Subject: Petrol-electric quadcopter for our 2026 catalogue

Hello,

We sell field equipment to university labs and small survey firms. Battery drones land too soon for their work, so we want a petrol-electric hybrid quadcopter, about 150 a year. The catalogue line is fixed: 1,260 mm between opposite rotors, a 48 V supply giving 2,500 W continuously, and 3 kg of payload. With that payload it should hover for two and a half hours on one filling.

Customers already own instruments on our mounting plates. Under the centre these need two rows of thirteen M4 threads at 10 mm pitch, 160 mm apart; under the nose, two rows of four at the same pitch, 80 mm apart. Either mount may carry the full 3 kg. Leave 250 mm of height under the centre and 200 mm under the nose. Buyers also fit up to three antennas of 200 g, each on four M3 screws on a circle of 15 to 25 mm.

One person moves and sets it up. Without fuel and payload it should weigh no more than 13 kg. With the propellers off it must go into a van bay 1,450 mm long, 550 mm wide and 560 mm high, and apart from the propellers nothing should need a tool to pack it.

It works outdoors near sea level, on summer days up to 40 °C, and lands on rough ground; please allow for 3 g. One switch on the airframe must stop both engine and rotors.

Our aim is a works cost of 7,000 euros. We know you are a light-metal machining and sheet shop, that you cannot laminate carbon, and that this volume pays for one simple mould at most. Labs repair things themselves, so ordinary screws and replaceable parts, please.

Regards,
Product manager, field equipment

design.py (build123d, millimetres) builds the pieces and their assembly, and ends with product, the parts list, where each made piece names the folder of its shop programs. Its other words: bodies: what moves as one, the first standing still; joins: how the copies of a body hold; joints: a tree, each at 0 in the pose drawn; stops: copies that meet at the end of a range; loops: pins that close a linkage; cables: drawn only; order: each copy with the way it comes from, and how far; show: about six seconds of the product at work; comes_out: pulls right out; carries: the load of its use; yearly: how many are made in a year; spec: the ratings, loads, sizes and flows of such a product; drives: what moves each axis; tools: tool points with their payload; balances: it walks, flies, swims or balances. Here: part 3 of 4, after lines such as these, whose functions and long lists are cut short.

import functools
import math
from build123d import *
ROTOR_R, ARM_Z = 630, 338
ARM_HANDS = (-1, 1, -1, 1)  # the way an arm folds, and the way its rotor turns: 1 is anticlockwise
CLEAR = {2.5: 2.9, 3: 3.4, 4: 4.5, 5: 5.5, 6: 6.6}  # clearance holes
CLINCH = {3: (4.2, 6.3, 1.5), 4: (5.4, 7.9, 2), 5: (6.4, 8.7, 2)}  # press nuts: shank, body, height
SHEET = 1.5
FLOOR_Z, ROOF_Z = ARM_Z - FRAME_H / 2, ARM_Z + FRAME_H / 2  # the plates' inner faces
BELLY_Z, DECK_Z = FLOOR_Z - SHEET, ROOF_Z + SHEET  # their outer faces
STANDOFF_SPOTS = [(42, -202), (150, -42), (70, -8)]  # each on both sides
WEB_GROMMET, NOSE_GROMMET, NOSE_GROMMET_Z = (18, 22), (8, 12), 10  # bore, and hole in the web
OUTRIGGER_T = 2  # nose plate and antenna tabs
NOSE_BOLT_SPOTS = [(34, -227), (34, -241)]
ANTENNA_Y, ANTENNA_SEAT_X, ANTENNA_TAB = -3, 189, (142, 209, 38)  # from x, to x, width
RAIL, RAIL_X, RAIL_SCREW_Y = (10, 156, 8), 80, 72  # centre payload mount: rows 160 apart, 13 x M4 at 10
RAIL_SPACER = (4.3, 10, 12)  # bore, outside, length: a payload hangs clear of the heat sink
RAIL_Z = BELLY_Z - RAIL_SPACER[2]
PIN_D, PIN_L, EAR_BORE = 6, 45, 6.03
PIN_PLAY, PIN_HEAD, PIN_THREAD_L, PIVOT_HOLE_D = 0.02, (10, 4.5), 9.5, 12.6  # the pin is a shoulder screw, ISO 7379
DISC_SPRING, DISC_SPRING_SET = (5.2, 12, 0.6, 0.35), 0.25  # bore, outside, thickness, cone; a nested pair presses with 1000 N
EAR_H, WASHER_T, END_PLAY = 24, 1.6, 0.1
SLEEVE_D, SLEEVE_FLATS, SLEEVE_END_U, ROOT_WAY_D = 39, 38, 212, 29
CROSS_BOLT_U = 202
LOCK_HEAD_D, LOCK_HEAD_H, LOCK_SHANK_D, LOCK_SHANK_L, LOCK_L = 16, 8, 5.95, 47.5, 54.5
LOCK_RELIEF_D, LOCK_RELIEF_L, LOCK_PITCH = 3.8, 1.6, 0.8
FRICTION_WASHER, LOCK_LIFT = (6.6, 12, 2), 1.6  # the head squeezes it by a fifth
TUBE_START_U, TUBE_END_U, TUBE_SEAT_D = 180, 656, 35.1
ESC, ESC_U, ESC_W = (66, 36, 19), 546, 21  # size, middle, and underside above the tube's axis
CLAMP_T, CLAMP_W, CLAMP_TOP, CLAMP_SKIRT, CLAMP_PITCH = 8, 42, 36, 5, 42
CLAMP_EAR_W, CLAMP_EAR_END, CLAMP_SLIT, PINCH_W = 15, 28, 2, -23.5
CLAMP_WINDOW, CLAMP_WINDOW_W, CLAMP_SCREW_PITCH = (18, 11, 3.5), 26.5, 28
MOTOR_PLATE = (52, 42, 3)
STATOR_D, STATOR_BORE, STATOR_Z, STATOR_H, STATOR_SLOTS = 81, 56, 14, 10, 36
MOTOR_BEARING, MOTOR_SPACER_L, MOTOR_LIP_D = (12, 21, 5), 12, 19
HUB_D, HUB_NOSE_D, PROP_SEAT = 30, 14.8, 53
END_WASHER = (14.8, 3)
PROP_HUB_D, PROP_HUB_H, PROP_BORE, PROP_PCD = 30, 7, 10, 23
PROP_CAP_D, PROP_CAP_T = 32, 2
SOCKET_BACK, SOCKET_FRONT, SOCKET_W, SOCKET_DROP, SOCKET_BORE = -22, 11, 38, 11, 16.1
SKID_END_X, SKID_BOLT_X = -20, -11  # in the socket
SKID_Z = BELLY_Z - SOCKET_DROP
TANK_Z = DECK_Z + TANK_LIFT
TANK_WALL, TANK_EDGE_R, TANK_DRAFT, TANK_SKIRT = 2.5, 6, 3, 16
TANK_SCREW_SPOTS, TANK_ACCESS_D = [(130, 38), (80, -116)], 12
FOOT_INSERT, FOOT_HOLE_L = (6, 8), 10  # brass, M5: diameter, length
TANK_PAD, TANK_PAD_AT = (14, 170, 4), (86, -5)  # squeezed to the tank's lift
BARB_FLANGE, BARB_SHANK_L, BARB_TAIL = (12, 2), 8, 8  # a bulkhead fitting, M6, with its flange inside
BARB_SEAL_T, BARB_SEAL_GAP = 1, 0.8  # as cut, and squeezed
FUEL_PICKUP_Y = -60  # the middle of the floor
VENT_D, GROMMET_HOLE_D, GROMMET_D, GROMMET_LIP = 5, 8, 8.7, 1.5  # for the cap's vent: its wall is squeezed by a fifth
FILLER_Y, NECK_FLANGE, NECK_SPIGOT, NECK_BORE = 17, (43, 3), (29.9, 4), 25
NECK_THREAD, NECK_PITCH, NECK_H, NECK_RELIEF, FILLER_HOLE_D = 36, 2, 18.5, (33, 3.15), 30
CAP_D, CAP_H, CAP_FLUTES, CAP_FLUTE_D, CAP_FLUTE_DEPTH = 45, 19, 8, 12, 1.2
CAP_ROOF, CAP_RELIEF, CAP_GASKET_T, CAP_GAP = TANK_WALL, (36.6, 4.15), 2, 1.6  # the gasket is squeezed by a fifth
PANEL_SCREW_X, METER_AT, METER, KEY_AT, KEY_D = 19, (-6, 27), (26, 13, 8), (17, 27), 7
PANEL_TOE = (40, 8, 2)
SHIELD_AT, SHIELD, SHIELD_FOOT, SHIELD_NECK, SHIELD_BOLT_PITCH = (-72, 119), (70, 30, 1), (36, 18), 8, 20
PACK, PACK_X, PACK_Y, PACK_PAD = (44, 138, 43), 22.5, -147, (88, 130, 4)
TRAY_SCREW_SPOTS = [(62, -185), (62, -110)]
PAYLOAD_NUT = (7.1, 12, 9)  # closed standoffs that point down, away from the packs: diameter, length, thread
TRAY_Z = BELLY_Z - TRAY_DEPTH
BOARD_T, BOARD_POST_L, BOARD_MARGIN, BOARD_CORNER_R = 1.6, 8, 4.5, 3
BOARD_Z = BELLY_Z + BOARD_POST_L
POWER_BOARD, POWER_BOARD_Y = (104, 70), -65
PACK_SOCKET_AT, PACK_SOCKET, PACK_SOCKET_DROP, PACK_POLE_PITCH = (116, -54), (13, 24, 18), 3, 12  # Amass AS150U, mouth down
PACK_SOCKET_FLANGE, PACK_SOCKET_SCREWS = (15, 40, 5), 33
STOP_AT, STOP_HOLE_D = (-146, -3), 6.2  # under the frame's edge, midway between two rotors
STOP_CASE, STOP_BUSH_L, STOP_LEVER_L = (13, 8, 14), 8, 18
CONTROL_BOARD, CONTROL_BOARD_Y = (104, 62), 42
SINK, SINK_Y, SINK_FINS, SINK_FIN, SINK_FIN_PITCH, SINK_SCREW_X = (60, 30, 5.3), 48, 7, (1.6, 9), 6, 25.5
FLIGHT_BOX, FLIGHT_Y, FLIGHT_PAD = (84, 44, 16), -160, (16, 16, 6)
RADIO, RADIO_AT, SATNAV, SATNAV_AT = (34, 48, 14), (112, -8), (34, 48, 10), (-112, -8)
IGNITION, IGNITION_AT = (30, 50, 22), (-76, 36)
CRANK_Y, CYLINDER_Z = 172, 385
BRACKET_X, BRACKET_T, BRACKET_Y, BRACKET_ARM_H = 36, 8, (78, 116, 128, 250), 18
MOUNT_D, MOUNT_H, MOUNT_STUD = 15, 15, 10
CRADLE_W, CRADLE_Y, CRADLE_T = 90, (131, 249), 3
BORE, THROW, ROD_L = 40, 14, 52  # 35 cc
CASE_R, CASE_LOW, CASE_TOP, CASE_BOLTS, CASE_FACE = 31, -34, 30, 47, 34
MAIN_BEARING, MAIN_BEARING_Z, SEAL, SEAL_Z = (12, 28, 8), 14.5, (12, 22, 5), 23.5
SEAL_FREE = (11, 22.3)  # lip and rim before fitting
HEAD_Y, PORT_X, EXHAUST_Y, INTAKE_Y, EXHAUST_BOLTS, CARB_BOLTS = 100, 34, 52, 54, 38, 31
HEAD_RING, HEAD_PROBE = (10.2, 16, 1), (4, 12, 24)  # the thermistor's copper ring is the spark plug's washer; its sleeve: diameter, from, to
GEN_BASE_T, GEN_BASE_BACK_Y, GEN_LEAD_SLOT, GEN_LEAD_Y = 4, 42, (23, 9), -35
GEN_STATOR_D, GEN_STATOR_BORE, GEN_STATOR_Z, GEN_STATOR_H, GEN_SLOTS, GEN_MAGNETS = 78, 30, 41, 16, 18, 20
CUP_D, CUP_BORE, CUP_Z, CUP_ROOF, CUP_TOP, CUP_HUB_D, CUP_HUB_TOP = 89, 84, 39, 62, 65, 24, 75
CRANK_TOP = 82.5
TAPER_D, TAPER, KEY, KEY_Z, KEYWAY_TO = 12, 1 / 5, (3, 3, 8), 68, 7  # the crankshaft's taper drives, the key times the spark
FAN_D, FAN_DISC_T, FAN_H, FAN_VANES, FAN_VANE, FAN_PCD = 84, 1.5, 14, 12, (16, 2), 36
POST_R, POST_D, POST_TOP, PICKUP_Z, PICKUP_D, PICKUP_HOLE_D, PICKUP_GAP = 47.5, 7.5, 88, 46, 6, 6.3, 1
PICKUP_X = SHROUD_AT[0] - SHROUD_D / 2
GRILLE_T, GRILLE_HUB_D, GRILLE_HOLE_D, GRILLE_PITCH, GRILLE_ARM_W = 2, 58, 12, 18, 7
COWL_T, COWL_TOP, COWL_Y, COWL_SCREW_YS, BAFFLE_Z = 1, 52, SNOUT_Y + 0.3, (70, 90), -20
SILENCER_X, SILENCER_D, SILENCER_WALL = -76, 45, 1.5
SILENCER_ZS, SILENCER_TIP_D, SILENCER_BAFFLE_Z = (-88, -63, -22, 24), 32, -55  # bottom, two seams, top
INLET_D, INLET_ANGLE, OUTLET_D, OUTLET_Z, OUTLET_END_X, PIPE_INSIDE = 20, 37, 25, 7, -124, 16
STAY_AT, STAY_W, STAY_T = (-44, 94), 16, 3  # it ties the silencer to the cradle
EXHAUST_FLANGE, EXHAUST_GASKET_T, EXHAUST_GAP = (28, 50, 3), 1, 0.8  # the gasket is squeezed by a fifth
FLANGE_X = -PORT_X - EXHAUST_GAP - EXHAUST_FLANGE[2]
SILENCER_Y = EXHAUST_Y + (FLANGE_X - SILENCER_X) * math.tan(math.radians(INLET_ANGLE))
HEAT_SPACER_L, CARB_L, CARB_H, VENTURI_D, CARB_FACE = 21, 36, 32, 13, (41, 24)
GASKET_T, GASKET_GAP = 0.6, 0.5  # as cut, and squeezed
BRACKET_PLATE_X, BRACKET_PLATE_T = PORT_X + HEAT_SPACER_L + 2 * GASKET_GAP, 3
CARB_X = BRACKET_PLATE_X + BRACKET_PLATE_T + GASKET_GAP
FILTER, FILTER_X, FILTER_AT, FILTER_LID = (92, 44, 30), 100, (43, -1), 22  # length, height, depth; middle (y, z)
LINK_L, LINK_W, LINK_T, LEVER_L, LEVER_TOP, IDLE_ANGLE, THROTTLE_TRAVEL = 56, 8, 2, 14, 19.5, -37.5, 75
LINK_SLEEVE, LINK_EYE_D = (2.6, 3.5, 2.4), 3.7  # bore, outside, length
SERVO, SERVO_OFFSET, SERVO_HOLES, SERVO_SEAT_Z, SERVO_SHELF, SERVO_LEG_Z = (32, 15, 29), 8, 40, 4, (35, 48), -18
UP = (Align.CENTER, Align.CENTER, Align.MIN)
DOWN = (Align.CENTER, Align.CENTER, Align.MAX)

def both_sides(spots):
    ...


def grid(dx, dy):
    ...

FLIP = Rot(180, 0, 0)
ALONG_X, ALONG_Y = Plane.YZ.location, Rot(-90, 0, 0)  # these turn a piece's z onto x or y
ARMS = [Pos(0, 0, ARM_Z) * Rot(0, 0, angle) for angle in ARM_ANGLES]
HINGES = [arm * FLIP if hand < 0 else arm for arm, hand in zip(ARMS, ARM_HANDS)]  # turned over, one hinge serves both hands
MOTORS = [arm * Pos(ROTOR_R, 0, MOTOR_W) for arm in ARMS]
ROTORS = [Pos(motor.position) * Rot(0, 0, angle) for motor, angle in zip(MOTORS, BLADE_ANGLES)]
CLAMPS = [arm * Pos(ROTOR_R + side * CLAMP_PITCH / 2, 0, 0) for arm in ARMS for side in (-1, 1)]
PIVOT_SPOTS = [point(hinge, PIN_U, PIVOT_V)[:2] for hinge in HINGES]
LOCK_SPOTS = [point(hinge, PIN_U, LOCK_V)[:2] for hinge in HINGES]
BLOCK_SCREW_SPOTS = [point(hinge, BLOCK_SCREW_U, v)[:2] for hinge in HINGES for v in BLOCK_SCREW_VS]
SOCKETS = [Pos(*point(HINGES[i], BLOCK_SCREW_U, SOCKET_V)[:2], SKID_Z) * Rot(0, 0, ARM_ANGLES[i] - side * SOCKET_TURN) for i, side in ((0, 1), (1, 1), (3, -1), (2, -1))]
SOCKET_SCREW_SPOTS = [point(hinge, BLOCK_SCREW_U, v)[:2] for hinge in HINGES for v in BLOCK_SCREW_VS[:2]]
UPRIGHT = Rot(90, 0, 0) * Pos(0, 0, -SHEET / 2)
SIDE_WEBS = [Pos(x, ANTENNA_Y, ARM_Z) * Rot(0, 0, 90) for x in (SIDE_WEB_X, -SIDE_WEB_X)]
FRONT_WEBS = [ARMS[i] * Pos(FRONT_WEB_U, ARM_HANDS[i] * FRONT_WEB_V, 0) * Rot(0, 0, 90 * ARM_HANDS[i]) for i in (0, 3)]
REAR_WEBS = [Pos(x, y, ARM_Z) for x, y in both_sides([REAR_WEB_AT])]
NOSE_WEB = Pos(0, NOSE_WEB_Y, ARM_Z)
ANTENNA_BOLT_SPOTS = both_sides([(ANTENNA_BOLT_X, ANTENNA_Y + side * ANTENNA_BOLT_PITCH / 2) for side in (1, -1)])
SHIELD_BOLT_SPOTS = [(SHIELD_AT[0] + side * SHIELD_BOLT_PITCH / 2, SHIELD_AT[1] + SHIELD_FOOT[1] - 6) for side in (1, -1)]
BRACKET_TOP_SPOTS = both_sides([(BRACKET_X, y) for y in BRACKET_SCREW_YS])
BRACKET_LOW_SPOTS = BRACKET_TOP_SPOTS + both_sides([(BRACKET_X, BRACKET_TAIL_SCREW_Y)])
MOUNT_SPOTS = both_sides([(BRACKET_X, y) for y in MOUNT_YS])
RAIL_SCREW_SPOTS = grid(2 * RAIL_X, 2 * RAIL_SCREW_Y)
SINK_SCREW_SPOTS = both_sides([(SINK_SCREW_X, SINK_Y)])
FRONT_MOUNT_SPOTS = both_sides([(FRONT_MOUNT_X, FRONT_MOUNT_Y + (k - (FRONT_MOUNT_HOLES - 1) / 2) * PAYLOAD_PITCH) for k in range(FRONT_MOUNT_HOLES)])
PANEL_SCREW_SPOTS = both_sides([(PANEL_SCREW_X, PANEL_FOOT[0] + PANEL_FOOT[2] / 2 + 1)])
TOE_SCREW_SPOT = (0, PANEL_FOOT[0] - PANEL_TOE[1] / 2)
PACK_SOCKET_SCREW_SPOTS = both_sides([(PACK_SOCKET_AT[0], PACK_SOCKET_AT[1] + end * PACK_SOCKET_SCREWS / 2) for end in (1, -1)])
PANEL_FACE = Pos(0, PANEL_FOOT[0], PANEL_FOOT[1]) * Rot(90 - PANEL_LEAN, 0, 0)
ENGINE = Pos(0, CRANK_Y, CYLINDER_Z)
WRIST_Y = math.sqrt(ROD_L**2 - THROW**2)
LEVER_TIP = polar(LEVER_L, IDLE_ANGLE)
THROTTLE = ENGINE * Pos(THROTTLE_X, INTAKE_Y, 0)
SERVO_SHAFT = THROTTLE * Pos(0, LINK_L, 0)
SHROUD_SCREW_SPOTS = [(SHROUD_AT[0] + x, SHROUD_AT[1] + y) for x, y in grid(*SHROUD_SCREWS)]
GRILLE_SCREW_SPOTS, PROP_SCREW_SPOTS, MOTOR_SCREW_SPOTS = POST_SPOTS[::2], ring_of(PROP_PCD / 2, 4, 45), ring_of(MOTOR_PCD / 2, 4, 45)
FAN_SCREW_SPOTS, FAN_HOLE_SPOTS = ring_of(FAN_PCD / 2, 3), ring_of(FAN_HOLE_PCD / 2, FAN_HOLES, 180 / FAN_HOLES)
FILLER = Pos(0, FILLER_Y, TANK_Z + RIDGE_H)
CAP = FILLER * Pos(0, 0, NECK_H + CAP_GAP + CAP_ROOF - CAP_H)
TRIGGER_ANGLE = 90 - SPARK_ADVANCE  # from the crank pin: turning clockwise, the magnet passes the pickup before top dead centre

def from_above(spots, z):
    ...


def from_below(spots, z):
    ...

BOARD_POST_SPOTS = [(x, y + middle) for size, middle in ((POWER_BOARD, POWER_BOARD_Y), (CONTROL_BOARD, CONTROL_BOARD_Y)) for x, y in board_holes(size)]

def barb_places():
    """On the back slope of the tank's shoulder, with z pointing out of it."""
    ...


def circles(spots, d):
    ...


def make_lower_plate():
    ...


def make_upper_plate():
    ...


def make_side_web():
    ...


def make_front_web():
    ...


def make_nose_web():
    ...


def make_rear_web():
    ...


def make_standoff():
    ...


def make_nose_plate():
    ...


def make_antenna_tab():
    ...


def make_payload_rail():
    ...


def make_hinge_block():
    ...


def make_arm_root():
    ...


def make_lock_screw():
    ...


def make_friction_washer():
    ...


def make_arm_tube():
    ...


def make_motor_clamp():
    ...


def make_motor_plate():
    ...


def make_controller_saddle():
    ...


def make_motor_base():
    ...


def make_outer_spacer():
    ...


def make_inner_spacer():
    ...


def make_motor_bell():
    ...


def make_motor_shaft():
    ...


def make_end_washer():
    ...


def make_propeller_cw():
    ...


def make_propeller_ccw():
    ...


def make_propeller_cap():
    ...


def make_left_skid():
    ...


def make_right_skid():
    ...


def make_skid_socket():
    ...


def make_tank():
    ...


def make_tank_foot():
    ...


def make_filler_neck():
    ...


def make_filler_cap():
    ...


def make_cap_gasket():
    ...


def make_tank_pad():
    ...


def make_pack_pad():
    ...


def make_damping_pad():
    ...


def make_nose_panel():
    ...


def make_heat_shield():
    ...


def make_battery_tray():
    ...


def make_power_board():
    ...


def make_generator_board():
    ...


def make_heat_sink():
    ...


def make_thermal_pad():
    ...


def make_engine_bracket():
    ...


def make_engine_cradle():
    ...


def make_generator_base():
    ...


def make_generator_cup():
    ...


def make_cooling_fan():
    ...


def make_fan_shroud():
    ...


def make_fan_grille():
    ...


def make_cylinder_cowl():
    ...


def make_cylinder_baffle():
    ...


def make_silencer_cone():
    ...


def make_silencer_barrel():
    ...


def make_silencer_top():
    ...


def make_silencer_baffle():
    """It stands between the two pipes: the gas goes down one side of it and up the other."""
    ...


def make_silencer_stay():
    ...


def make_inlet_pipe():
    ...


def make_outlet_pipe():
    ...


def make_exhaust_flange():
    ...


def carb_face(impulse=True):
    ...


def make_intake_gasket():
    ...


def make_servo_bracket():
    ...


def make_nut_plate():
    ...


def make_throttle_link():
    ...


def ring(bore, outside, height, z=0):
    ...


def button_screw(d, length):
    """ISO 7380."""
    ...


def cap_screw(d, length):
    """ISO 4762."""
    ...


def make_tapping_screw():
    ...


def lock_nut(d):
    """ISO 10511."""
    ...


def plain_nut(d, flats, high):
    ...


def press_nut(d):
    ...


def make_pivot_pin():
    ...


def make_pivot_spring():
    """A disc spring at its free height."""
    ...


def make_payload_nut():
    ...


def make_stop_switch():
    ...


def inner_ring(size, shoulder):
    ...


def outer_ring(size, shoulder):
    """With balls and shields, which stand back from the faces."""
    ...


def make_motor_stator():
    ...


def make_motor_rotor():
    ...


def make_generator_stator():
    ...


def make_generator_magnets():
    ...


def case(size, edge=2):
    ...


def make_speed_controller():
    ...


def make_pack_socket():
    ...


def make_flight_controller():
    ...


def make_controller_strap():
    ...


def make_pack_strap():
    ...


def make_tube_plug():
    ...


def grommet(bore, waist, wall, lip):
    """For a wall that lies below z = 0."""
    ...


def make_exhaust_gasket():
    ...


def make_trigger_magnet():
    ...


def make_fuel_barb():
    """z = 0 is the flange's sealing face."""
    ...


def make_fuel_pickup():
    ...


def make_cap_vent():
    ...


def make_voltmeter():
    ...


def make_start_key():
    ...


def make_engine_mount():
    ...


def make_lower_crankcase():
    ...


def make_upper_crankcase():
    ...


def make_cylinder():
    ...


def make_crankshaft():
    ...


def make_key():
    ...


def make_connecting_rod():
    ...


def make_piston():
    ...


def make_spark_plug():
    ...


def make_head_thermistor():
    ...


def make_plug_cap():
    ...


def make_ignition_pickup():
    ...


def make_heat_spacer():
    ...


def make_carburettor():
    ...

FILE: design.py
def lever():
    with BuildSketch(Plane.XY.offset(LEVER_TOP), mode=Mode.PRIVATE) as sketch:
        with Locations(Rot(0, 0, IDLE_ANGLE) * Pos(LEVER_L / 2, 0)):
            SlotCenterToCenter(LEVER_L, 7)
        add(circles([LEVER_TIP], 2.5), mode=Mode.SUBTRACT)
    return sketch.sketch


def make_throttle_shaft():
    with BuildPart() as shaft:
        with Locations((0, 0, -9)):
            Cylinder(2.5, LEVER_TOP + 9, align=UP)
        Cylinder(VENTURI_D / 2 - 0.2, 0.8, rotation=Rotation(0, 90, 0))
        extrude(lever(), -3)
    return shaft.part


def make_servo():
    with BuildPart() as servo:
        with Locations((SERVO_OFFSET, 0, SERVO_SEAT_Z)):
            Box(SERVO_HOLES + 6, SERVO[1], 2.5, align=UP)
            with Locations((0, 0, 9)):
                Box(*SERVO, align=DOWN)
            with Locations(*both_sides([(SERVO_HOLES / 2, 0)])):
                Hole(CLEAR[2.5] / 2)
        with Locations((0, 0, SERVO_SEAT_Z + 9)):
            Hole(2.55, 5)
    return servo.part


def make_servo_horn():
    with BuildPart() as horn:
        with Locations((0, 0, SERVO_SEAT_Z + 4)):
            Cylinder(2.5, LEVER_TOP - SERVO_SEAT_Z - 4, align=UP)
        extrude(lever(), -3)
    return horn.part


def filter_plan(inset=0):
    with BuildSketch(mode=Mode.PRIVATE) as sketch:
        with Locations((FILTER_AT[0] - INTAKE_Y, FILTER_AT[1])):
            RectangleRounded(FILTER[0] - 2 * inset, FILTER[1] - 2 * inset, 8 - inset)
    return sketch.sketch


def make_filter_housing():
    neck = FILTER_X + 2 - CARB_X - CARB_L
    with BuildPart() as housing:
        extrude(Plane.YZ * filter_plan(), FILTER[2] - FILTER_LID)
        extrude(Plane.YZ.offset(2) * filter_plan(2), FILTER[2], mode=Mode.SUBTRACT)
        extrude(Plane.YZ * carb_face(impulse=False), 2 - neck)
        with Locations(Plane.YZ * Pos(0, 0)):
            Hole(VENTURI_D / 2)
            with Locations(*both_sides([(CARB_BOLTS / 2, 0)])):
                Hole(CLEAR[5] / 2)
        with Locations(Plane.YZ * Pos(-FILTER[0] / 3, FILTER_AT[1])):
            Cylinder(4, FILTER[2] - 2, align=UP)
        with Locations(Plane.YZ.offset(FILTER[2] - 2) * Pos(-FILTER[0] / 3, FILTER_AT[1])):
            Hole(2, 10)
    return housing.part


def make_filter_foam():
    with BuildPart() as foam:
        extrude(Plane.YZ.offset(2) * filter_plan(2), FILTER[2] - 4)
        with Locations((2, 0, 0)):
            Box(8, CARB_BOLTS + 20, 20, align=(Align.MIN, Align.CENTER, Align.CENTER), mode=Mode.SUBTRACT)
        with Locations(Plane.YZ * Pos(-FILTER[0] / 3, FILTER_AT[1])):
            Hole(4)
    return foam.part


def make_filter_lid():
    with BuildPart() as lid:
        extrude(Plane.YZ.offset(FILTER[2] - FILTER_LID) * filter_plan(), FILTER_LID)
        chamfer(lid.edges().group_by(Axis.X)[-1], 2)
        extrude(Plane.YZ * filter_plan(2), FILTER[2] - 2, mode=Mode.SUBTRACT)
        with Locations(Plane.YZ * Pos(-FILTER[0] / 3, FILTER_AT[1])):
            Hole(CLEAR[4] / 2)
        with Locations((FILTER[2] - FILTER_LID + 2, FILTER_AT[0] - INTAKE_Y, FILTER_AT[1])):
            Box(4, FILTER[0] / 2, FILTER[1] + 2, mode=Mode.SUBTRACT)  # air inlets
    return lid.part


# ================================================================ where the fasteners sit
def on_each(places, inner):
    return [place * spot for place in places for spot in inner]


UNDER_ROOF = ROOF_Z - OUTRIGGER_T
CRADLE_Z = CYLINDER_Z + CASE_LOW
SILENCER = ENGINE * Pos(SILENCER_X, SILENCER_Y, 0)
INLET = SILENCER * Rot(0, 0, -INLET_ANGLE) * Pos(PIPE_INSIDE, 0, 0) * ALONG_X
INTAKE = ENGINE * Pos(0, INTAKE_Y, 0)
ROD = ENGINE * Pos(THROW, 0, 0) * Rot(0, 0, math.degrees(math.asin(THROW / ROD_L)))
WRIST = ENGINE * Pos(0, WRIST_Y, 0)
PLUG_SEAT = ENGINE * Pos(0, HEAD_Y, 0) * ALONG_Y * Rot(0, 0, 180)
PLUG = PLUG_SEAT * Pos(0, 0, HEAD_RING[2])
PICKUP = ENGINE * Pos(PICKUP_X, 0, PICKUP_Z) * Rot(0, -90, 0)
SERVO_CASE = SERVO_SHAFT * Rot(0, 0, -90)
STOP_SWITCH = Pos(*STOP_AT, FLOOR_Z) * FLIP
PANEL = Pos(0, 0, ROOF_Z)
TANK = Pos(0, 0, TANK_Z)
BARB_SEATS, VENT_SEAT = [TANK * place for place in barb_places()], CAP * Pos(0, 0, CAP_H)
BARBS = [seat * Pos(0, 0, -TANK_WALL - BARB_SEAL_GAP) for seat in BARB_SEATS]
BARB_IN, BARB_OUT = -BARB_FLANGE[1] - BARB_TAIL, BARB_SHANK_L + BARB_TAIL
TRIGGER_SEAT = ENGINE * Rot(0, 0, TRIGGER_ANGLE) * Pos(CUP_BORE / 2, 0, PICKUP_Z) * ALONG_X
FUEL_PICKUP = TANK * Pos(0, FUEL_PICKUP_Y, TANK_WALL)
MAIN_BEARINGS = [ENGINE * Pos(0, 0, MAIN_BEARING_Z), ENGINE * FLIP * Pos(0, 0, MAIN_BEARING_Z)]

MOTOR_BEARINGS = on_each(MOTORS, [Pos(0, 0, 0), Pos(0, 0, MOTOR_BEARING[2] + MOTOR_SPACER_L)])
SERVO_SCREW_SPOTS = [(SERVO_OFFSET + side * SERVO_HOLES / 2, 0) for side in (1, -1)]
LINK_Z = LEVER_TOP + (LINK_SLEEVE[2] - LINK_T) / 2

if __name__ == "__main__":
    m3x6, m3x8, m3x16, m3x45 = button_screw(3, 6), button_screw(3, 8), button_screw(3, 16), cap_screw(3, 45)
    m4x8, m4x10, m4x25, m5x10, m5x12 = button_screw(4, 8), button_screw(4, 10), cap_screw(4, 25), button_screw(5, 10), button_screw(5, 12)
    m3x5, m4x6, m4x30, m4x35, m25x5, m25x8 = button_screw(3, 5), button_screw(4, 6), cap_screw(4, 30), cap_screw(4, 35), button_screw(2.5, 5), button_screw(2.5, 8)
    m3_nut, m4_nut, m4_press_nut, m5_press_nut = lock_nut(3), lock_nut(4), press_nut(4), press_nut(5)
    side_web, front_web, rear_web, standoff, antenna_tab, rail = make_side_web(), make_front_web(), make_rear_web(), make_standoff(), make_antenna_tab(), make_payload_rail()
    block, root, pin, washer, lock_screw = make_hinge_block(), make_arm_root(), make_pivot_pin(), ring(6.4, 12, WASHER_T), make_lock_screw()
    tube, tube_plug, clamp, motor_plate = make_arm_tube(), make_tube_plug(), make_motor_clamp(), make_motor_plate()
    saddle, controller, controller_strap = make_controller_saddle(), make_speed_controller(), make_controller_strap()
    base, stator, bell, rotor, shaft = make_motor_base(), make_motor_stator(), make_motor_bell(), make_motor_rotor(), make_motor_shaft()
    outer_spacer, inner_spacer, friction_washer = make_outer_spacer(), make_inner_spacer(), make_friction_washer()
    motor_inner, motor_outer, end_washer = inner_ring(MOTOR_BEARING, 14.9), outer_ring(MOTOR_BEARING, 14.9), make_end_washer()
    clockwise, anticlockwise, prop_cap = make_propeller_cw(), make_propeller_ccw(), make_propeller_cap()
    socket, bracket, mount, board_post = make_skid_socket(), make_engine_bracket(), make_engine_mount(), ring(3, CLINCH[3][0], BOARD_POST_L)
    foot, barb, tank_pad, damping_pad, tapping_screw = make_tank_foot(), make_fuel_barb(), make_tank_pad(), make_damping_pad(), make_tapping_screw()
    pack, pack_strap = case(PACK, 4), make_pack_strap()
    main_inner, main_outer, seal = inner_ring(MAIN_BEARING, 17.1), outer_ring(MAIN_BEARING, 17.1), ring(*SEAL_FREE, SEAL[2])
    exhaust_bolt, carb_screw, m3x10, gasket = cap_screw(5, 12), cap_screw(5, 75), button_screw(3, 10), make_intake_gasket()
    link_sleeve, web_grommet, rail_spacer, m4x20 = ring(*LINK_SLEEVE), grommet(*WEB_GROMMET, SHEET, 2), ring(*RAIL_SPACER), button_screw(4, 20)
    pivot_spring, m5_nut, payload_nut, pack_socket = make_pivot_spring(), lock_nut(5), make_payload_nut(), make_pack_socket()
    foot_insert, barb_seal, m6_thin_nut = ring(5, *FOOT_INSERT, -FOOT_INSERT[1]), ring(6, BARB_FLANGE[0], BARB_SEAL_T), plain_nut(6, 10, 3.2)

    assembly = Compound(children=[
        Pos(0, 0, BELLY_Z) * make_lower_plate(),  # Lower plate-1
        Pos(0, 0, ROOF_Z) * make_upper_plate(),  # Upper plate-1
        *[place * UPRIGHT * side_web for place in SIDE_WEBS],  # Side web
        *[place * UPRIGHT * front_web for place in FRONT_WEBS],  # Front web
        *[place * UPRIGHT * rear_web for place in REAR_WEBS],  # Rear web
        NOSE_WEB * UPRIGHT * make_nose_web(),  # Nose web-1
        *[place * ALONG_Y * Pos(0, 0, SHEET / 2) * web_grommet for place in REAR_WEBS],  # Web grommet
        NOSE_WEB * Pos(0, SHEET / 2, NOSE_GROMMET_Z) * ALONG_Y * grommet(*NOSE_GROMMET, SHEET, 2),  # Nose grommet-1
        *[place * standoff for place in from_above(both_sides(STANDOFF_SPOTS), FLOOR_Z)],  # Standoff
        *[place * m3x8 for place in from_below(both_sides(STANDOFF_SPOTS), BELLY_Z) + from_above(both_sides(STANDOFF_SPOTS), DECK_Z)],  # Standoff screw
        Pos(0, 0, UNDER_ROOF) * make_nose_plate(),  # Nose plate-1
        *[Pos(0, ANTENNA_Y, UNDER_ROOF) * Rot(0, 0, angle) * antenna_tab for angle in (0, 180)],  # Antenna tab
        Pos(*SHIELD_AT, DECK_Z) * make_heat_shield(),  # Heat shield-1
        *[place * m3x8 for place in from_above(both_sides(NOSE_BOLT_SPOTS) + ANTENNA_BOLT_SPOTS, DECK_Z) + from_above(SHIELD_BOLT_SPOTS, DECK_Z + SHIELD[2])],  # Deck screw
        *[place * m3_nut for place in from_below(both_sides(NOSE_BOLT_SPOTS) + ANTENNA_BOLT_SPOTS, UNDER_ROOF) + from_below(SHIELD_BOLT_SPOTS, ROOF_Z)],  # Deck nut
        *[place * rail_spacer for place in from_above(RAIL_SCREW_SPOTS, RAIL_Z)],  # Rail spacer
        *[Pos(x, 0, RAIL_Z) * rail for x in (RAIL_X, -RAIL_X)],  # Payload rail
        *[place * m4x20 for place in from_above(RAIL_SCREW_SPOTS, FLOOR_Z)],  # Rail screw

        make_left_skid(),  # Left skid-1
        make_right_skid(),  # Right skid-1
        *[place * socket for place in SOCKETS],  # Skid socket
        *[place * Pos(SKID_BOLT_X, SOCKET_W / 2, 0) * ALONG_Y * m4x35 for place in SOCKETS],  # Skid bolt
        *[place * m4x30 for place in from_below(SOCKET_SCREW_SPOTS, SKID_Z - SOCKET_DROP)],  # Socket screw

        *[place * block for place in HINGES],  # Hinge block
        *[place * m4x8 for place in from_below(BLOCK_SCREW_SPOTS[2::3], BELLY_Z) + from_above(BLOCK_SCREW_SPOTS, DECK_Z)],  # Block screw
        *[place * pin for place in from_above(PIVOT_SPOTS, ROOF_Z)],  # Pivot pin
        *[Pos(x, y, ARM_Z + z) * washer for x, y in PIVOT_SPOTS for z in (EAR_H / 2, -EAR_H / 2 - WASHER_T)],  # Pivot washer
        *[place * Pos(0, 0, z) * pivot_spring for place in from_below(PIVOT_SPOTS, FLOOR_Z) for z in (0, DISC_SPRING[2])],  # Pivot spring
        *[place * m5_nut for place in from_below(PIVOT_SPOTS, FLOOR_Z - 2 * DISC_SPRING[2] - DISC_SPRING[3] + DISC_SPRING_SET)],  # Pivot nut
        *[place * m5_press_nut for place in from_below(LOCK_SPOTS, BELLY_Z)],  # Lock nut
        *[place * friction_washer for place in from_above(LOCK_SPOTS, DECK_Z)],  # Friction washer
        *[place * lock_screw for place in from_above(LOCK_SPOTS, DECK_Z + LOCK_LIFT)],  # Lock screw
        *[place * root for place in HINGES],  # Arm root
        *[place * tube for place in ARMS],  # Arm tube
        *[place * Pos(CROSS_BOLT_U, 0, SLEEVE_FLATS / 2) * m3x45 for place in ARMS],  # Cross bolt
        *[place * Pos(CROSS_BOLT_U, 0, -SLEEVE_FLATS / 2) * FLIP * m3_nut for place in ARMS],  # Cross bolt nut
        *[place * Pos(TUBE_END_U, 0, 0) * ALONG_X * tube_plug for place in ARMS],  # Tube plug
        *[place * Pos(ESC_U, 0, 0) * saddle for place in ARMS],  # Controller saddle
        *[place * Pos(ESC_U, 0, ESC_W) * controller for place in ARMS],  # Speed controller
        *[place * Pos(ESC_U, 0, 0) * controller_strap for place in ARMS],  # Controller strap
        *[place * clamp for place in CLAMPS],  # Motor clamp
        *[place * Pos(0, CLAMP_EAR_W / 2, PINCH_W) * ALONG_Y * m3x16 for place in CLAMPS],  # Pinch screw
        *[place * Pos(0, CLAMP_W / 2, 0) * ALONG_Y * m3x6 for place in CLAMPS[::2]],  # Index screw
        *[place * motor_plate for place in MOTORS],  # Motor plate
        *[place * m3x8 for place in on_each(MOTORS, from_above(grid(CLAMP_PITCH, CLAMP_SCREW_PITCH), 0))],  # Plate screw

        *[place * base for place in MOTORS],  # Motor base
        *[place * m4x10 for place in on_each(MOTORS, from_below(MOTOR_SCREW_SPOTS, -MOTOR_PLATE[2]))],  # Motor screw
        *[place * Pos(0, 0, STATOR_Z) * stator for place in MOTORS],  # Motor stator
        *[place * motor_outer for place in MOTOR_BEARINGS],  # Motor bearing outer
        *[place * motor_inner for place in MOTOR_BEARINGS],  # Motor bearing inner
        *[place * Pos(0, 0, MOTOR_BEARING[2]) * outer_spacer for place in MOTORS],  # Outer spacer
        *[place * Pos(0, 0, MOTOR_BEARING[2]) * inner_spacer for place in MOTORS],  # Inner spacer
        *[place * bell for place in ROTORS],  # Motor bell
        *[place * rotor for place in ROTORS],  # Motor rotor
        *[place * shaft for place in ROTORS],  # Motor shaft
        *[place * end_washer for place in ROTORS],  # End washer
        *[place * Pos(0, 0, -END_WASHER[1]) * FLIP * m5x10 for place in ROTORS],  # End screw
        *[place * Pos(0, 0, PROP_SEAT) * clockwise for place in ROTORS[::2]],  # Propeller CW
        *[place * Pos(0, 0, PROP_SEAT) * anticlockwise for place in ROTORS[1::2]],  # Propeller CCW
        *[place * Pos(0, 0, PROP_SEAT + PROP_HUB_H) * prop_cap for place in ROTORS],  # Propeller cap
        *[place * m3x16 for place in on_each(ROTORS, from_above(PROP_SCREW_SPOTS, PROP_SEAT + PROP_HUB_H + PROP_CAP_T))],  # Propeller screw

        TANK * make_tank(),  # Tank-1
        *[place * foot for place in from_above(both_sides(TANK_SCREW_SPOTS), DECK_Z)],  # Tank foot
        *[place * foot_insert for place in from_below(both_sides(TANK_SCREW_SPOTS), DECK_Z)],  # Foot insert
        *[place * m5x10 for place in from_below(both_sides(TANK_SCREW_SPOTS), ROOF_Z)],  # Tank screw
        *[place * tank_pad for place in from_above(both_sides([TANK_PAD_AT]), DECK_Z)],  # Tank pad
        VENT_SEAT * grommet(VENT_D, GROMMET_D, CAP_ROOF, GROMMET_LIP),  # Tank grommet-1
        *[place * barb for place in BARBS],  # Fuel barb
        *[place * barb_seal for place in BARBS],  # Barb seal
        *[place * m6_thin_nut for place in BARB_SEATS],  # Barb nut
        FUEL_PICKUP * make_fuel_pickup(),  # Fuel pickup-1
        FILLER * make_filler_neck(),  # Filler neck-1
        CAP * make_filler_cap(),  # Filler cap-1
        FILLER * Pos(0, 0, NECK_H + CAP_GAP - CAP_GASKET_T) * make_cap_gasket(),  # Cap gasket-1
        VENT_SEAT * Pos(0, 0, GROMMET_LIP) * make_cap_vent(),  # Cap vent-1
        PANEL * make_nose_panel(),  # Nose panel-1
        PANEL * PANEL_FACE * Pos(*METER_AT) * make_voltmeter(),  # Voltmeter-1
        PANEL * PANEL_FACE * Pos(*KEY_AT) * make_start_key(),  # Start key-1
        *[place * tapping_screw for place in from_below(PANEL_SCREW_SPOTS, UNDER_ROOF)],  # Panel screw
        Pos(*TOE_SCREW_SPOT, ROOF_Z + PANEL_TOE[2]) * m3x10,  # Toe screw-1
        Pos(*TOE_SCREW_SPOT, UNDER_ROOF) * FLIP * m3_nut,  # Toe nut-1

        Pos(0, 0, TRAY_Z) * make_battery_tray(),  # Battery tray-1
        *[place * m4_press_nut for place in from_above(both_sides(TRAY_SCREW_SPOTS), FLOOR_Z)],  # Tray nut
        *[place * m4x6 for place in from_below(both_sides(TRAY_SCREW_SPOTS), BELLY_Z - SHEET)],  # Tray screw
        *[place * payload_nut for place in from_above(FRONT_MOUNT_SPOTS, TRAY_Z + SHEET - PAYLOAD_NUT[1])],  # Payload nut
        Pos(0, PACK_Y, TRAY_Z + SHEET) * make_pack_pad(),  # Pack pad-1
        *[place * pack for place in from_above(both_sides([(PACK_X, PACK_Y)]), TRAY_Z + SHEET + PACK_PAD[2])],  # Battery
        *[place * pack_strap for place in from_above(both_sides([(PACK_X, PACK_Y)]), TRAY_Z)],  # Battery strap
        *[place * pack_socket for place in from_above(both_sides([PACK_SOCKET_AT]), FLOOR_Z)],  # Pack socket
        *[place * m3x6 for place in from_below(PACK_SOCKET_SCREW_SPOTS, BELLY_Z)],  # Pack socket screw
        STOP_SWITCH * make_stop_switch(),  # Stop switch-1
        STOP_SWITCH * Pos(0, 0, SHEET) * m6_thin_nut,  # Switch nut-1
        *[place * board_post for place in from_above(BOARD_POST_SPOTS, BELLY_Z)],  # Board post
        Pos(0, POWER_BOARD_Y, BOARD_Z) * make_power_board(),  # Power board-1
        Pos(0, CONTROL_BOARD_Y, BOARD_Z) * make_generator_board(),  # Generator board-1
        *[place * m3x6 for place in from_above(BOARD_POST_SPOTS, BOARD_Z + BOARD_T)],  # Board screw
        Pos(0, SINK_Y, FLOOR_Z) * make_heat_sink(),  # Heat sink-1
        Pos(0, SINK_Y, FLOOR_Z + SINK[2]) * make_thermal_pad(),  # Thermal pad-1
        *[place * m3x6 for place in from_below(SINK_SCREW_SPOTS, BELLY_Z)],  # Sink screw
        *[Pos(x, FLIGHT_Y + y, FLOOR_Z) * damping_pad for x, y in grid(FLIGHT_BOX[0] - FLIGHT_PAD[0], FLIGHT_BOX[1] - FLIGHT_PAD[1])],  # Damping pad
        Pos(0, FLIGHT_Y, FLOOR_Z + FLIGHT_PAD[2]) * make_flight_controller(),  # Flight controller-1
        Pos(*RADIO_AT, FLOOR_Z) * case(RADIO),  # Radio-1
        Pos(*SATNAV_AT, FLOOR_Z) * case(SATNAV),  # Satellite receiver-1
        Pos(*IGNITION_AT, FLOOR_Z) * case(IGNITION),  # Ignition unit-1

        *[Pos(x, 0, FLOOR_Z) * bracket for x in (BRACKET_X, -BRACKET_X)],  # Engine bracket
        *[place * m4x8 for place in from_below(BRACKET_LOW_SPOTS, BELLY_Z) + from_above(BRACKET_TOP_SPOTS, DECK_Z)],  # Bracket screw
        *[place * mount for place in from_above(MOUNT_SPOTS, FLOOR_Z + BRACKET_ARM_H)],  # Engine mount
        *[place * m4x25 for place in from_below(MOUNT_SPOTS, FLOOR_Z)],  # Mount screw
        *[place * m4_nut for place in from_above(MOUNT_SPOTS, CRADLE_Z)],  # Mount nut
        ENGINE * Pos(0, 0, CASE_LOW) * make_engine_cradle(),  # Engine cradle-1
        *[ENGINE * place * m5x12 for place in from_below(grid(CASE_BOLTS, CASE_BOLTS), CASE_LOW - CRADLE_T) + from_above(grid(CASE_BOLTS, CASE_BOLTS), CASE_TOP + GEN_BASE_T)],  # Case screw
        ENGINE * Rot(0, 180, 0) * make_lower_crankcase(),  # Lower crankcase-1
        ENGINE * make_upper_crankcase(),  # Upper crankcase-1
        ENGINE * make_cylinder(),  # Cylinder-1
        ENGINE * make_crankshaft(),  # Crankshaft-1
        *[place * main_outer for place in MAIN_BEARINGS],  # Main bearing outer
        *[place * main_inner for place in MAIN_BEARINGS],  # Main bearing inner
        *[ENGINE * turn * Pos(0, 0, SEAL_Z) * seal for turn in (Rot(0, 0, 0), FLIP)],  # Crank seal
        ROD * make_connecting_rod(),  # Connecting rod-1
        ROD * ring(10.04, 14, 10, -5),  # Big end needles-1
        WRIST * ring(9.04, 12, 10, -5),  # Small end needles-1
        WRIST * make_piston(),  # Piston-1
        WRIST * ring(5, 9, BORE - 6, 3 - BORE / 2),  # Piston pin-1
        WRIST * ALONG_Y * ring(BORE - 3.2, BORE - 0.04, 1.5, 12.5),  # Piston ring-1
        PLUG_SEAT * make_head_thermistor(),  # Head thermistor-1
        PLUG * make_spark_plug(),  # Spark plug-1
        PLUG * make_plug_cap(),  # Plug cap-1
        ENGINE * make_generator_base(),  # Generator base-1
        ENGINE * Pos(0, 0, GEN_STATOR_Z) * make_generator_stator(),  # Generator stator-1
        ENGINE * make_generator_magnets(),  # Generator rotor-1
        ENGINE * make_generator_cup(),  # Generator cup-1
        TRIGGER_SEAT * make_trigger_magnet(),  # Trigger magnet-1
        ENGINE * Pos(KEYWAY_TO - 0.2 - KEY[1], 0, KEY_Z) * make_key(),  # Crank key-1
        ENGINE * Pos(0, 0, CUP_HUB_TOP) * plain_nut(8, 13, 6.8),  # Crank nut-1
        ENGINE * Pos(0, 0, CUP_TOP) * make_cooling_fan(),  # Cooling fan-1
        *[ENGINE * place * m3x5 for place in from_above(FAN_SCREW_SPOTS, CUP_TOP + FAN_DISC_T)],  # Fan screw
        ENGINE * make_fan_shroud(),  # Fan shroud-1
        ENGINE * Pos(0, 0, POST_TOP) * make_fan_grille(),  # Fan grille-1
        *[ENGINE * place * m3x10 for place in from_below(SHROUD_SCREW_SPOTS, CASE_TOP)],  # Shroud screw
        *[ENGINE * place * m3x8 for place in from_above(GRILLE_SCREW_SPOTS, POST_TOP + GRILLE_T)],  # Grille screw
        PICKUP * make_ignition_pickup(),  # Ignition pickup-1
        ENGINE * make_cylinder_cowl(),  # Cylinder cowl-1
        ENGINE * make_cylinder_baffle(),  # Cylinder baffle-1
        *[ENGINE * Pos(0, y, COWL_TOP) * m4x8 for y in COWL_SCREW_YS],  # Cowl screw
        SILENCER * make_silencer_cone(),  # Silencer cone-1
        SILENCER * make_silencer_barrel(),  # Silencer barrel-1
        SILENCER * make_silencer_top(),  # Silencer top-1
        SILENCER * Pos(0, 0, SILENCER_BAFFLE_Z) * ALONG_X * make_silencer_baffle(),  # Silencer baffle-1
        ENGINE * Pos(0, 0, CASE_LOW) * make_silencer_stay(),  # Silencer stay-1
        ENGINE * Pos(*STAY_AT, CASE_LOW - CRADLE_T) * FLIP * m4_press_nut,  # Stay nut-1
        ENGINE * Pos(*STAY_AT, CASE_LOW + STAY_T) * m4x10,  # Stay screw-1
        INLET * make_inlet_pipe(),  # Inlet pipe-1
        ENGINE * Pos(OUTLET_END_X, SILENCER_Y, OUTLET_Z) * ALONG_X * make_outlet_pipe(),  # Outlet pipe-1
        ENGINE * Pos(FLANGE_X, EXHAUST_Y, 0) * ALONG_X * make_exhaust_flange(),  # Exhaust flange-1
        ENGINE * Pos(-PORT_X - EXHAUST_GAP, EXHAUST_Y, 0) * ALONG_X * make_exhaust_gasket(),  # Exhaust gasket-1
        *[ENGINE * Pos(FLANGE_X, EXHAUST_Y, side * EXHAUST_BOLTS / 2) * Rot(0, -90, 0) * exhaust_bolt for side in (1, -1)],  # Exhaust bolt
        *[INTAKE * Pos(x, 0, 0) * ALONG_X * gasket for x in (PORT_X, BRACKET_PLATE_X - GASKET_GAP, CARB_X - GASKET_GAP)],  # Intake gasket
        INTAKE * Pos(PORT_X + GASKET_GAP, 0, 0) * make_heat_spacer(),  # Heat spacer-1
        INTAKE * Pos(BRACKET_PLATE_X, 0, 0) * make_servo_bracket(),  # Servo bracket-1
        THROTTLE * make_carburettor(),  # Carburettor-1
        THROTTLE * make_throttle_shaft(),  # Throttle shaft-1
        INTAKE * Pos(FILTER_X, 0, 0) * make_filter_housing(),  # Filter housing-1
        *[INTAKE * Pos(FILTER_X + 2, side * CARB_BOLTS / 2, 0) * ALONG_X * carb_screw for side in (1, -1)],  # Carburettor screw
        INTAKE * Pos(FILTER_X, 0, 0) * make_filter_foam(),  # Filter foam-1
        INTAKE * Pos(FILTER_X, 0, 0) * make_filter_lid(),  # Filter lid-1
        INTAKE * Pos(FILTER_X + FILTER[2], -FILTER[0] / 3, FILTER_AT[1]) * ALONG_X * m4x10,  # Filter screw-1
        SERVO_CASE * make_servo(),  # Throttle servo-1
        SERVO_SHAFT * make_servo_horn(),  # Servo horn-1
        SERVO_CASE * Pos(SERVO_OFFSET, 0, SERVO_SEAT_Z - BRACKET_PLATE_T) * make_nut_plate(),  # Nut plate-1
        *[SERVO_CASE * place * m25x8 for place in from_above(SERVO_SCREW_SPOTS, SERVO_SEAT_Z + 2.5)],  # Servo screw
        THROTTLE * Pos(*LEVER_TIP, LINK_Z) * make_throttle_link(),  # Throttle link-1
        *[place * Pos(*LEVER_TIP, LEVER_TOP) * link_sleeve for place in (THROTTLE, SERVO_SHAFT)],  # Link sleeve
        *[place * Pos(*LEVER_TIP, LEVER_TOP + LINK_SLEEVE[2]) * m25x5 for place in (THROTTLE, SERVO_SHAFT)],  # Link screw
    ])


# ================================================================ the product
def copies(name, count, first=1):
    return [f"{name}-{k}" for k in range(first, first + count)]


def of_arm(n, *names, each=1):
    """The copies of these pieces that belong to arm n."""
    return [copy for name in names for copy in copies(name, each, (n - 1) * each + 1)]


def propeller_of(n):
    return f"Propeller {'CW' if ARM_HANDS[n - 1] < 0 else 'CCW'}-{(n + 1) // 2}"


def made(name, material, finish, **more):
    return {name: {"folder": name.lower().replace(" ", "_"), "material": material, "finish": finish, **more}}


def standard(size, *names, finish="blackened steel"):
    return {name: {"bought": size, "finish": finish} for name in names}


def bought(name, what, material, finish, grams, **more):
    return {name: {"bought": what, "material": material, "finish": finish, "grams": grams, **more}}


def thread(d, start, direction, length, male=False, pitch=None):
    pitch = pitch or {2.5: 0.45, 3: 0.5, 4: 0.7, 5: 0.8, 6: 1, 8: 1.25}[d]
    return {"male": male, "d": d, "pitch": pitch, "from": list(start), "to": list(Vector(start) + Vector(direction) * length)}


def put(names, direction=(0, 0, 1), travel=60, **more):
    return {"put": [names] if isinstance(names, str) else names, "from": list(direction), "travel": travel, **more}


def group(name, first, *steps):
    return {"group": name, "steps": [{"put": [first] if isinstance(first, str) else first}, *steps]}


ABOVE, BELOW, LEFT, RIGHT, FORE, AFT = (0, 0, 1), (0, 0, -1), (1, 0, 0), (-1, 0, 0), (0, -1, 0), (0, 1, 0)
NUMBERS, ARM_NAMES = (1, 2, 3, 4), ("front left", "rear left", "rear right", "front right")
ALU, HARD_ALU, BENT_ALU, STAINLESS = "aluminium 6061-T6", "aluminium 7075-T6", "aluminium 5052-H32", "stainless steel 303"
BLACK, CARBON, GREY = "#17181c anodised aluminium", "#24262c anodised aluminium", "#8f93a3 anodised aluminium"
ENGINE_UNIT, MOTOR_KIT, GENERATOR_KIT = "two-stroke engine 35 cc, 2.85 kW at 7200 rpm", "frameless outrunner motor 8110, 100 rpm/V, 48 V 30 A", "frameless starter-generator motor 78 x 16, 135 rpm/V, 48 V 52 A, 60 A peak"
CARB_UNIT, SERVO_UNIT = "diaphragm carburettor, 13 mm throat, with primer", "metal-geared mini servo 5 V 1 A, 0.5 N m"
ENGINE_FIXED = ["Lower crankcase-1", "Upper crankcase-1", "Cylinder-1", *copies("Main bearing outer", 2), *copies("Crank seal", 2)]
CRANK, CON_ROD = ["Crankshaft-1", *copies("Main bearing inner", 2)], ["Connecting rod-1", "Big end needles-1", "Small end needles-1"]
PISTON = ["Piston-1", "Piston pin-1", "Piston ring-1"]

PIECES = {
    **made("Lower plate", ALU, CARBON), **made("Upper plate", HARD_ALU, CARBON), **made("Side web", ALU, BLACK), **made("Front web", ALU, BLACK),
    **made("Rear web", ALU, BLACK), **made("Nose web", ALU, BLACK), **made("Standoff", ALU, "aluminium"), **made("Nose plate", HARD_ALU, GREY),
    **made("Antenna tab", HARD_ALU, GREY), **made("Heat shield", BENT_ALU, "aluminium"), **made("Payload rail", ALU, BLACK),
    **made("Left skid", ALU, BLACK), **made("Right skid", ALU, BLACK), **made("Skid socket", ALU, BLACK),
    **made("Hinge block", ALU, BLACK), **made("Arm root", ALU, BLACK), **made("Arm tube", ALU, "#33364a anodised aluminium"),
    **made("Lock screw", STAINLESS, "stainless steel", threads=[thread(5, (0, 0, -LOCK_L), ABOVE, LOCK_L - LOCK_SHANK_L - LOCK_RELIEF_L, male=True)]),
    **made("Friction washer", "rubber NBR", "black rubber"), **made("Motor clamp", ALU, BLACK), **made("Motor plate", ALU, BLACK), **made("Controller saddle", "ASA", "black plastic"),
    **made("Motor base", ALU, BLACK), **made("Motor bell", ALU, "#3a3b42 anodised aluminium"), **made("Outer spacer", ALU, "aluminium"), **made("Inner spacer", ALU, "aluminium"),
    **made("Motor shaft", STAINLESS, "stainless steel"), **made("End washer", "stainless steel 304", "stainless steel"),
    **made("Propeller cap", ALU, GREY), **made("Tank", "HDPE", "white plastic"), **made("Tank foot", "HDPE", "white plastic"),
    **made("Filler neck", "HDPE", "white plastic", threads=[thread(NECK_THREAD, (0, 0, NECK_H), BELOW, NECK_H - NECK_FLANGE[1] - NECK_RELIEF[1], True, NECK_PITCH)]),
    **made("Filler cap", "acetal (POM)", "#4a4d58 plastic", threads=[thread(NECK_THREAD, (0, 0, 0), ABOVE, CAP_H - CAP_ROOF - CAP_RELIEF[1], False, NECK_PITCH)]),
    **made("Cap gasket", "rubber NBR", "black rubber"), **made("Tank pad", "foam", "black foam"), **made("Nose panel", "ASA", "#7f8496 plastic"),
    **made("Battery tray", BENT_ALU, BLACK), **made("Pack pad", "foam", "black foam"), **made("Damping pad", "foam", "grey foam"),
    **made("Power board", "FR4", "green plastic"), **made("Generator board", "FR4", "green plastic"), **made("Heat sink", ALU, BLACK),
    **made("Engine bracket", ALU, BLACK), **made("Engine cradle", ALU, BLACK), **made("Generator base", ALU, "aluminium"),
    **made("Generator cup", "steel C45", "zinc steel"), **made("Cooling fan", ALU, "#7a1c28 anodised aluminium"), **made("Fan shroud", ALU, BLACK),
    **made("Fan grille", ALU, GREY), **made("Cylinder cowl", BENT_ALU, GREY), **made("Silencer cone", ALU, "aluminium"), **made("Silencer barrel", ALU, "aluminium"),
    **made("Silencer top", ALU, "aluminium"), **made("Inlet pipe", ALU, "aluminium"), **made("Outlet pipe", ALU, "aluminium"), **made("Exhaust flange", ALU, "aluminium"),
    **made("Servo bracket", BENT_ALU, "aluminium"), **made("Throttle link", ALU, "#58a8d8 anodised aluminium"), **made("Intake gasket", "rubber FKM", "black rubber"),
    **made("Nut plate", ALU, "aluminium"), **made("Cylinder baffle", BENT_ALU, GREY), **made("Silencer baffle", ALU, "aluminium"), **made("Silencer stay", ALU, "aluminium"),

    **standard("ISO7380 M2.5x5", "Link screw"), **standard("ISO7380 M2.5x8", "Servo screw"), **standard("ISO7380 M3x5", "Fan screw"),
    **standard("ISO7380 M3x6", "Index screw", "Board screw", "Sink screw", "Pack socket screw"), **standard("ISO7380 M3x8", "Standoff screw", "Deck screw", "Plate screw", "Grille screw"),
    **standard("ISO7380 M3x16", "Pinch screw"), **standard("ISO7380 M3x16", "Propeller screw", finish="stainless steel"), **standard("ISO4762 M3x45", "Cross bolt"),
    **standard("ISO7380 M3x10", "Shroud screw"), **standard("ISO10511 M3", "Deck nut", "Cross bolt nut", "Toe nut"), **standard("TAPPING 2.9x9.5", "Panel screw"),
    **standard("ISO7380 M4x8", "Block screw", "Bracket screw", "Cowl screw"), **standard("ISO7380 M4x10", "Motor screw", "Filter screw", "Stay screw"),
    **standard("ISO7380 M4x6", "Tray screw"), **standard("ISO4762 M4x30", "Socket screw"), **standard("ISO4762 M4x35", "Skid bolt"),
    **standard("ISO4762 M4x25", "Mount screw"), **standard("ISO10511 M4", "Mount nut"), **standard("CLINCH M4", "Tray nut", "Stay nut", finish="zinc steel"),
    **standard("ISO7380 M5x10", "End screw", "Tank screw"), **standard("ISO7380 M5x12", "Case screw"), **standard("ISO4762 M5x12", "Exhaust bolt", finish="stainless steel"),
    **standard("ISO4762 M5x75", "Carburettor screw"), **standard("CLINCH M5", "Lock nut", finish="zinc steel"), **standard("ISO4032 M8", "Crank nut"),
    **standard("STANDOFF M3x8", "Board post", finish="zinc steel"), **standard("NYLON M6", "Pivot washer", finish="white plastic"),
    **standard("BEARING 6801", "Motor bearing outer", "Motor bearing inner", finish="steel"),
    **standard("ISO7380 M4x20", "Rail screw"), **standard("ISO7040 M5", "Pivot nut"), **standard("ISO7380 M3x10", "Toe screw", finish="stainless steel"),
    **standard("INSERT M5x8", "Foot insert", finish="brass"), **standard("ISO4035 M6", "Barb nut", finish="stainless steel"), **standard("ISO4035 M6x0.75", "Switch nut", finish="nickel"),

    **bought("Pivot pin", "shoulder screw ISO 7379 6 x 45, M5", "alloy steel 42CrMo4", "blackened steel", 14, threads=[thread(5, (0, 0, -PIN_L), BELOW, PIN_THREAD_L, male=True)]),
    **bought("Pivot spring", "disc spring washer 12 x 5.2 x 0.6", "spring steel", "blackened steel", 0.4, flexible=True),
    **bought("Propeller CW", "carbon propeller 30 x 10.5 inch, clockwise, balanced to G6.3", "carbon fibre", "#7c86a6 plastic", 97),
    **bought("Propeller CCW", "carbon propeller 30 x 10.5 inch, anticlockwise, balanced to G6.3", "carbon fibre", "#7c86a6 plastic", 97),
    **bought("Payload nut", "closed-end clinch standoff M4 x 12", "steel", "zinc steel", 3, threads=[thread(4, (0, 0, 0), ABOVE, PAYLOAD_NUT[2])]),
    **bought("Rail spacer", "spacer sleeve 4.3 x 10 x 12", "aluminium", "aluminium", 2),
    **bought("Stop switch", "sealed toggle switch with locking lever, 28 V 3 A", "PA6", "nickel", 5, threads=[thread(6, (0, 0, 0), ABOVE, STOP_BUSH_L, True, 0.75)]),
    **bought("Pack socket", "anti-spark panel connector AS150U, 70 A, 150 A peak, with signal pins", "PA6", "black plastic", 14,
             threads=[thread(3, (0, end * PACK_SOCKET_SCREWS / 2, 0), ABOVE, PACK_SOCKET_FLANGE[2]) for end in (1, -1)]),
    **bought("Web grommet", "cable grommet, bore 18, for a hole of 22", "rubber EPDM", "black rubber", 1),
    **bought("Nose grommet", "cable grommet, bore 8, for a hole of 12", "rubber EPDM", "black rubber", 0.5),
    **bought("Motor stator", MOTOR_KIT, "copper", "copper", 125), **bought("Motor rotor", MOTOR_KIT, "steel", "black paint", 68),
    **bought("Speed controller", "brushless speed controller 12S 60 A, sensorless, stops without a signal", "aluminium", GREY, 72),
    **bought("Controller strap", "hook-and-loop strap 20 mm", "fabric", "black fabric", 3, flexible=True),
    **bought("Battery strap", "hook-and-loop strap 20 mm, with buckle", "fabric", "black fabric", 7, flexible=True),
    **bought("Tube plug", "tube plug 35 mm", "rubber EPDM", "black rubber", 5), **bought("Link sleeve", "spacer sleeve 2.6 x 3.5 x 2.4", "brass", "brass", 0.1),
    **bought("Tank grommet", "fuel tank grommet, bore 5, for a hole of 8", "rubber FKM", "black rubber", 0.5),
    **bought("Fuel barb", "bulkhead hose barb 3 mm, M6", "brass", "brass", 4, threads=[thread(6, (0, 0, 0), ABOVE, BARB_SHANK_L, male=True)]),
    **bought("Barb seal", "sealing washer 6 x 12 x 1", "rubber FKM", "black rubber", 0.2), **bought("Fuel pickup", "weighted felt fuel filter", "brass", "brass", 16),
    **bought("Cap vent", "push-in two-way tank vent 5 mm, lets air in at 1 kPa and vapour out at 2 kPa", "brass", "nickel", 2),
    **bought("Voltmeter", "panel voltmeter 5 to 60 V, 10 mA", "ABS", "black plastic", 5), **bought("Start key", "sealed push button 7 mm, 5 V", "ABS", "#33363f plastic", 2),
    **bought("Battery", "lithium polymer pack 6S 22.2 V 4000 mAh 45C, with balancing protection and thermistor, AS150U lead", "PVC", "black plastic", 600),
    **bought("Thermal pad", "thermal pad 1.5 mm, 3 W/mK", "silicone", "grey rubber", 5),
    **bought("Flight controller", "flight controller 5 V 2.5 W with gyroscopes, accelerometers, barometer and compass", "ABS", "#d8701c plastic", 75),
    **bought("Radio", "2.4 GHz radio link 5 V 3 W", "aluminium", BLACK, 45), **bought("Satellite receiver", "satellite receiver 5 V 1 W", "aluminium", BLACK, 35),
    **bought("Ignition unit", "capacitor-discharge ignition 5 V 4 W with coil", "aluminium", "aluminium", 115),
    **bought("Trigger magnet", "disc magnet 4 x 2, NdFeB N38SH, 150 C", "magnet NdFeB", "nickel", 0.2),
    **bought("Ignition pickup", "Hall sensor 5 V for the ignition", "PA6", "black plastic", 3),
    **bought("Engine mount", "rubber mount 15 x 15, M4 stud and M4 nut", "rubber FKM", "black rubber", 9,
             threads=[thread(4, (0, 0, 0), ABOVE, 8.5), thread(4, (0, 0, MOUNT_H), ABOVE, MOUNT_STUD, male=True)]),
    **bought("Lower crankcase", ENGINE_UNIT, "aluminium", "aluminium", 240, threads=[thread(5, (x, y, -CASE_LOW), BELOW, 12) for x, y in grid(CASE_BOLTS, CASE_BOLTS)]),
    **bought("Upper crankcase", ENGINE_UNIT, "aluminium", "aluminium", 205, threads=[thread(5, (x, y, CASE_TOP), BELOW, 12) for x, y in grid(CASE_BOLTS, CASE_BOLTS)]),
    **bought("Cylinder", ENGINE_UNIT, "aluminium", "aluminium", 350, threads=[
        thread(10, (0, HEAD_Y, 0), FORE, 10, pitch=1), *[thread(4, (0, y, COWL_TOP - COWL_T), BELOW, 10) for y in COWL_SCREW_YS],
        *[thread(5, (-PORT_X, EXHAUST_Y, side * EXHAUST_BOLTS / 2), LEFT, 12) for side in (1, -1)],
        *[thread(5, (PORT_X, INTAKE_Y + side * CARB_BOLTS / 2, 0), RIGHT, 12) for side in (1, -1)]]),
    **bought("Crankshaft", ENGINE_UNIT, "steel", "steel", 275, threads=[thread(8, (0, 0, CRANK_TOP), BELOW, 9, male=True)]),
    **bought("Main bearing outer", ENGINE_UNIT, "steel", "steel", 15), **bought("Main bearing inner", ENGINE_UNIT, "steel", "steel", 7),
    **bought("Crank seal", ENGINE_UNIT, "rubber FKM", "black rubber", 3), **bought("Connecting rod", ENGINE_UNIT, "steel", "steel", 30),
    **bought("Big end needles", ENGINE_UNIT, "steel", "steel", 4), **bought("Small end needles", ENGINE_UNIT, "steel", "steel", 3),
    **bought("Piston", ENGINE_UNIT, "aluminium", "aluminium", 41), **bought("Piston pin", ENGINE_UNIT, "steel", "steel", 12), **bought("Piston ring", ENGINE_UNIT, "cast iron", "steel", 2),
    **bought("Spark plug", "spark plug CMR7H, M10 x 1", "steel", "nickel", 20, threads=[thread(10, (0, 0, 0), BELOW, 10, True, 1)]),
    **bought("Head thermistor", "cylinder head temperature sensor, ring for an M10 spark plug, NTC 100k, 400 ohm at 240 C, to 300 C", "copper", "copper", 2.5),
    **bought("Plug cap", "screened spark plug cap", "silicone", "black rubber", 12), **bought("Crank key", "parallel key DIN 6885 3 x 3 x 8", "steel", "steel", 0.55),
    **bought("Generator stator", GENERATOR_KIT, "copper", "copper", 490), **bought("Generator rotor", GENERATOR_KIT, "steel", "nickel", 74),
    **bought("Heat spacer", "carburettor heat spacer", "PPS-GF40", "black plastic", 26),
    **bought("Exhaust gasket", "soft exhaust gasket 1 mm", "graphite felt", "steel", 2),
    **bought("Carburettor", CARB_UNIT, "aluminium", "aluminium", 95),
    **bought("Throttle shaft", CARB_UNIT, "brass", "brass", 6, threads=[thread(2.5, (*LEVER_TIP, LEVER_TOP), BELOW, 3)]),
    **bought("Throttle servo", SERVO_UNIT, "aluminium", "#b02a24 anodised aluminium", 28),
    **bought("Servo horn", SERVO_UNIT, "aluminium", "#58a8d8 anodised aluminium", 3, threads=[thread(2.5, (*LEVER_TIP, LEVER_TOP), BELOW, 3)]),
    **bought("Filter housing", "air cleaner housing for a 35 cc engine", "PA6", "black plastic", 22, threads=[thread(4, (FILTER[2] - 2, -FILTER[0] / 3, FILTER_AT[1]), RIGHT, 10)]),
    **bought("Filter foam", "air cleaner element", "foam", "yellow foam", 3), **bought("Filter lid", "air cleaner lid", "PA6", "#3c3e4c plastic", 21),
}


def arm_body(n):
    return [*of_arm(n, "Arm root", "Arm tube", "Cross bolt", "Cross bolt nut", "Tube plug", "Controller saddle", "Speed controller", "Controller strap",
                    "Index screw", "Motor plate", "Motor base", "Motor stator", "Outer spacer"),
            *of_arm(n, "Motor clamp", "Pinch screw", "Motor bearing outer", each=2), *of_arm(n, "Plate screw", "Motor screw", each=4)]


def rotor_body(n):
    return [*of_arm(n, "Motor bell", "Motor rotor", "Motor shaft", "End washer", "End screw", "Inner spacer", "Propeller cap"), propeller_of(n),
            *of_arm(n, "Motor bearing inner", each=2), *of_arm(n, "Propeller screw", each=4)]
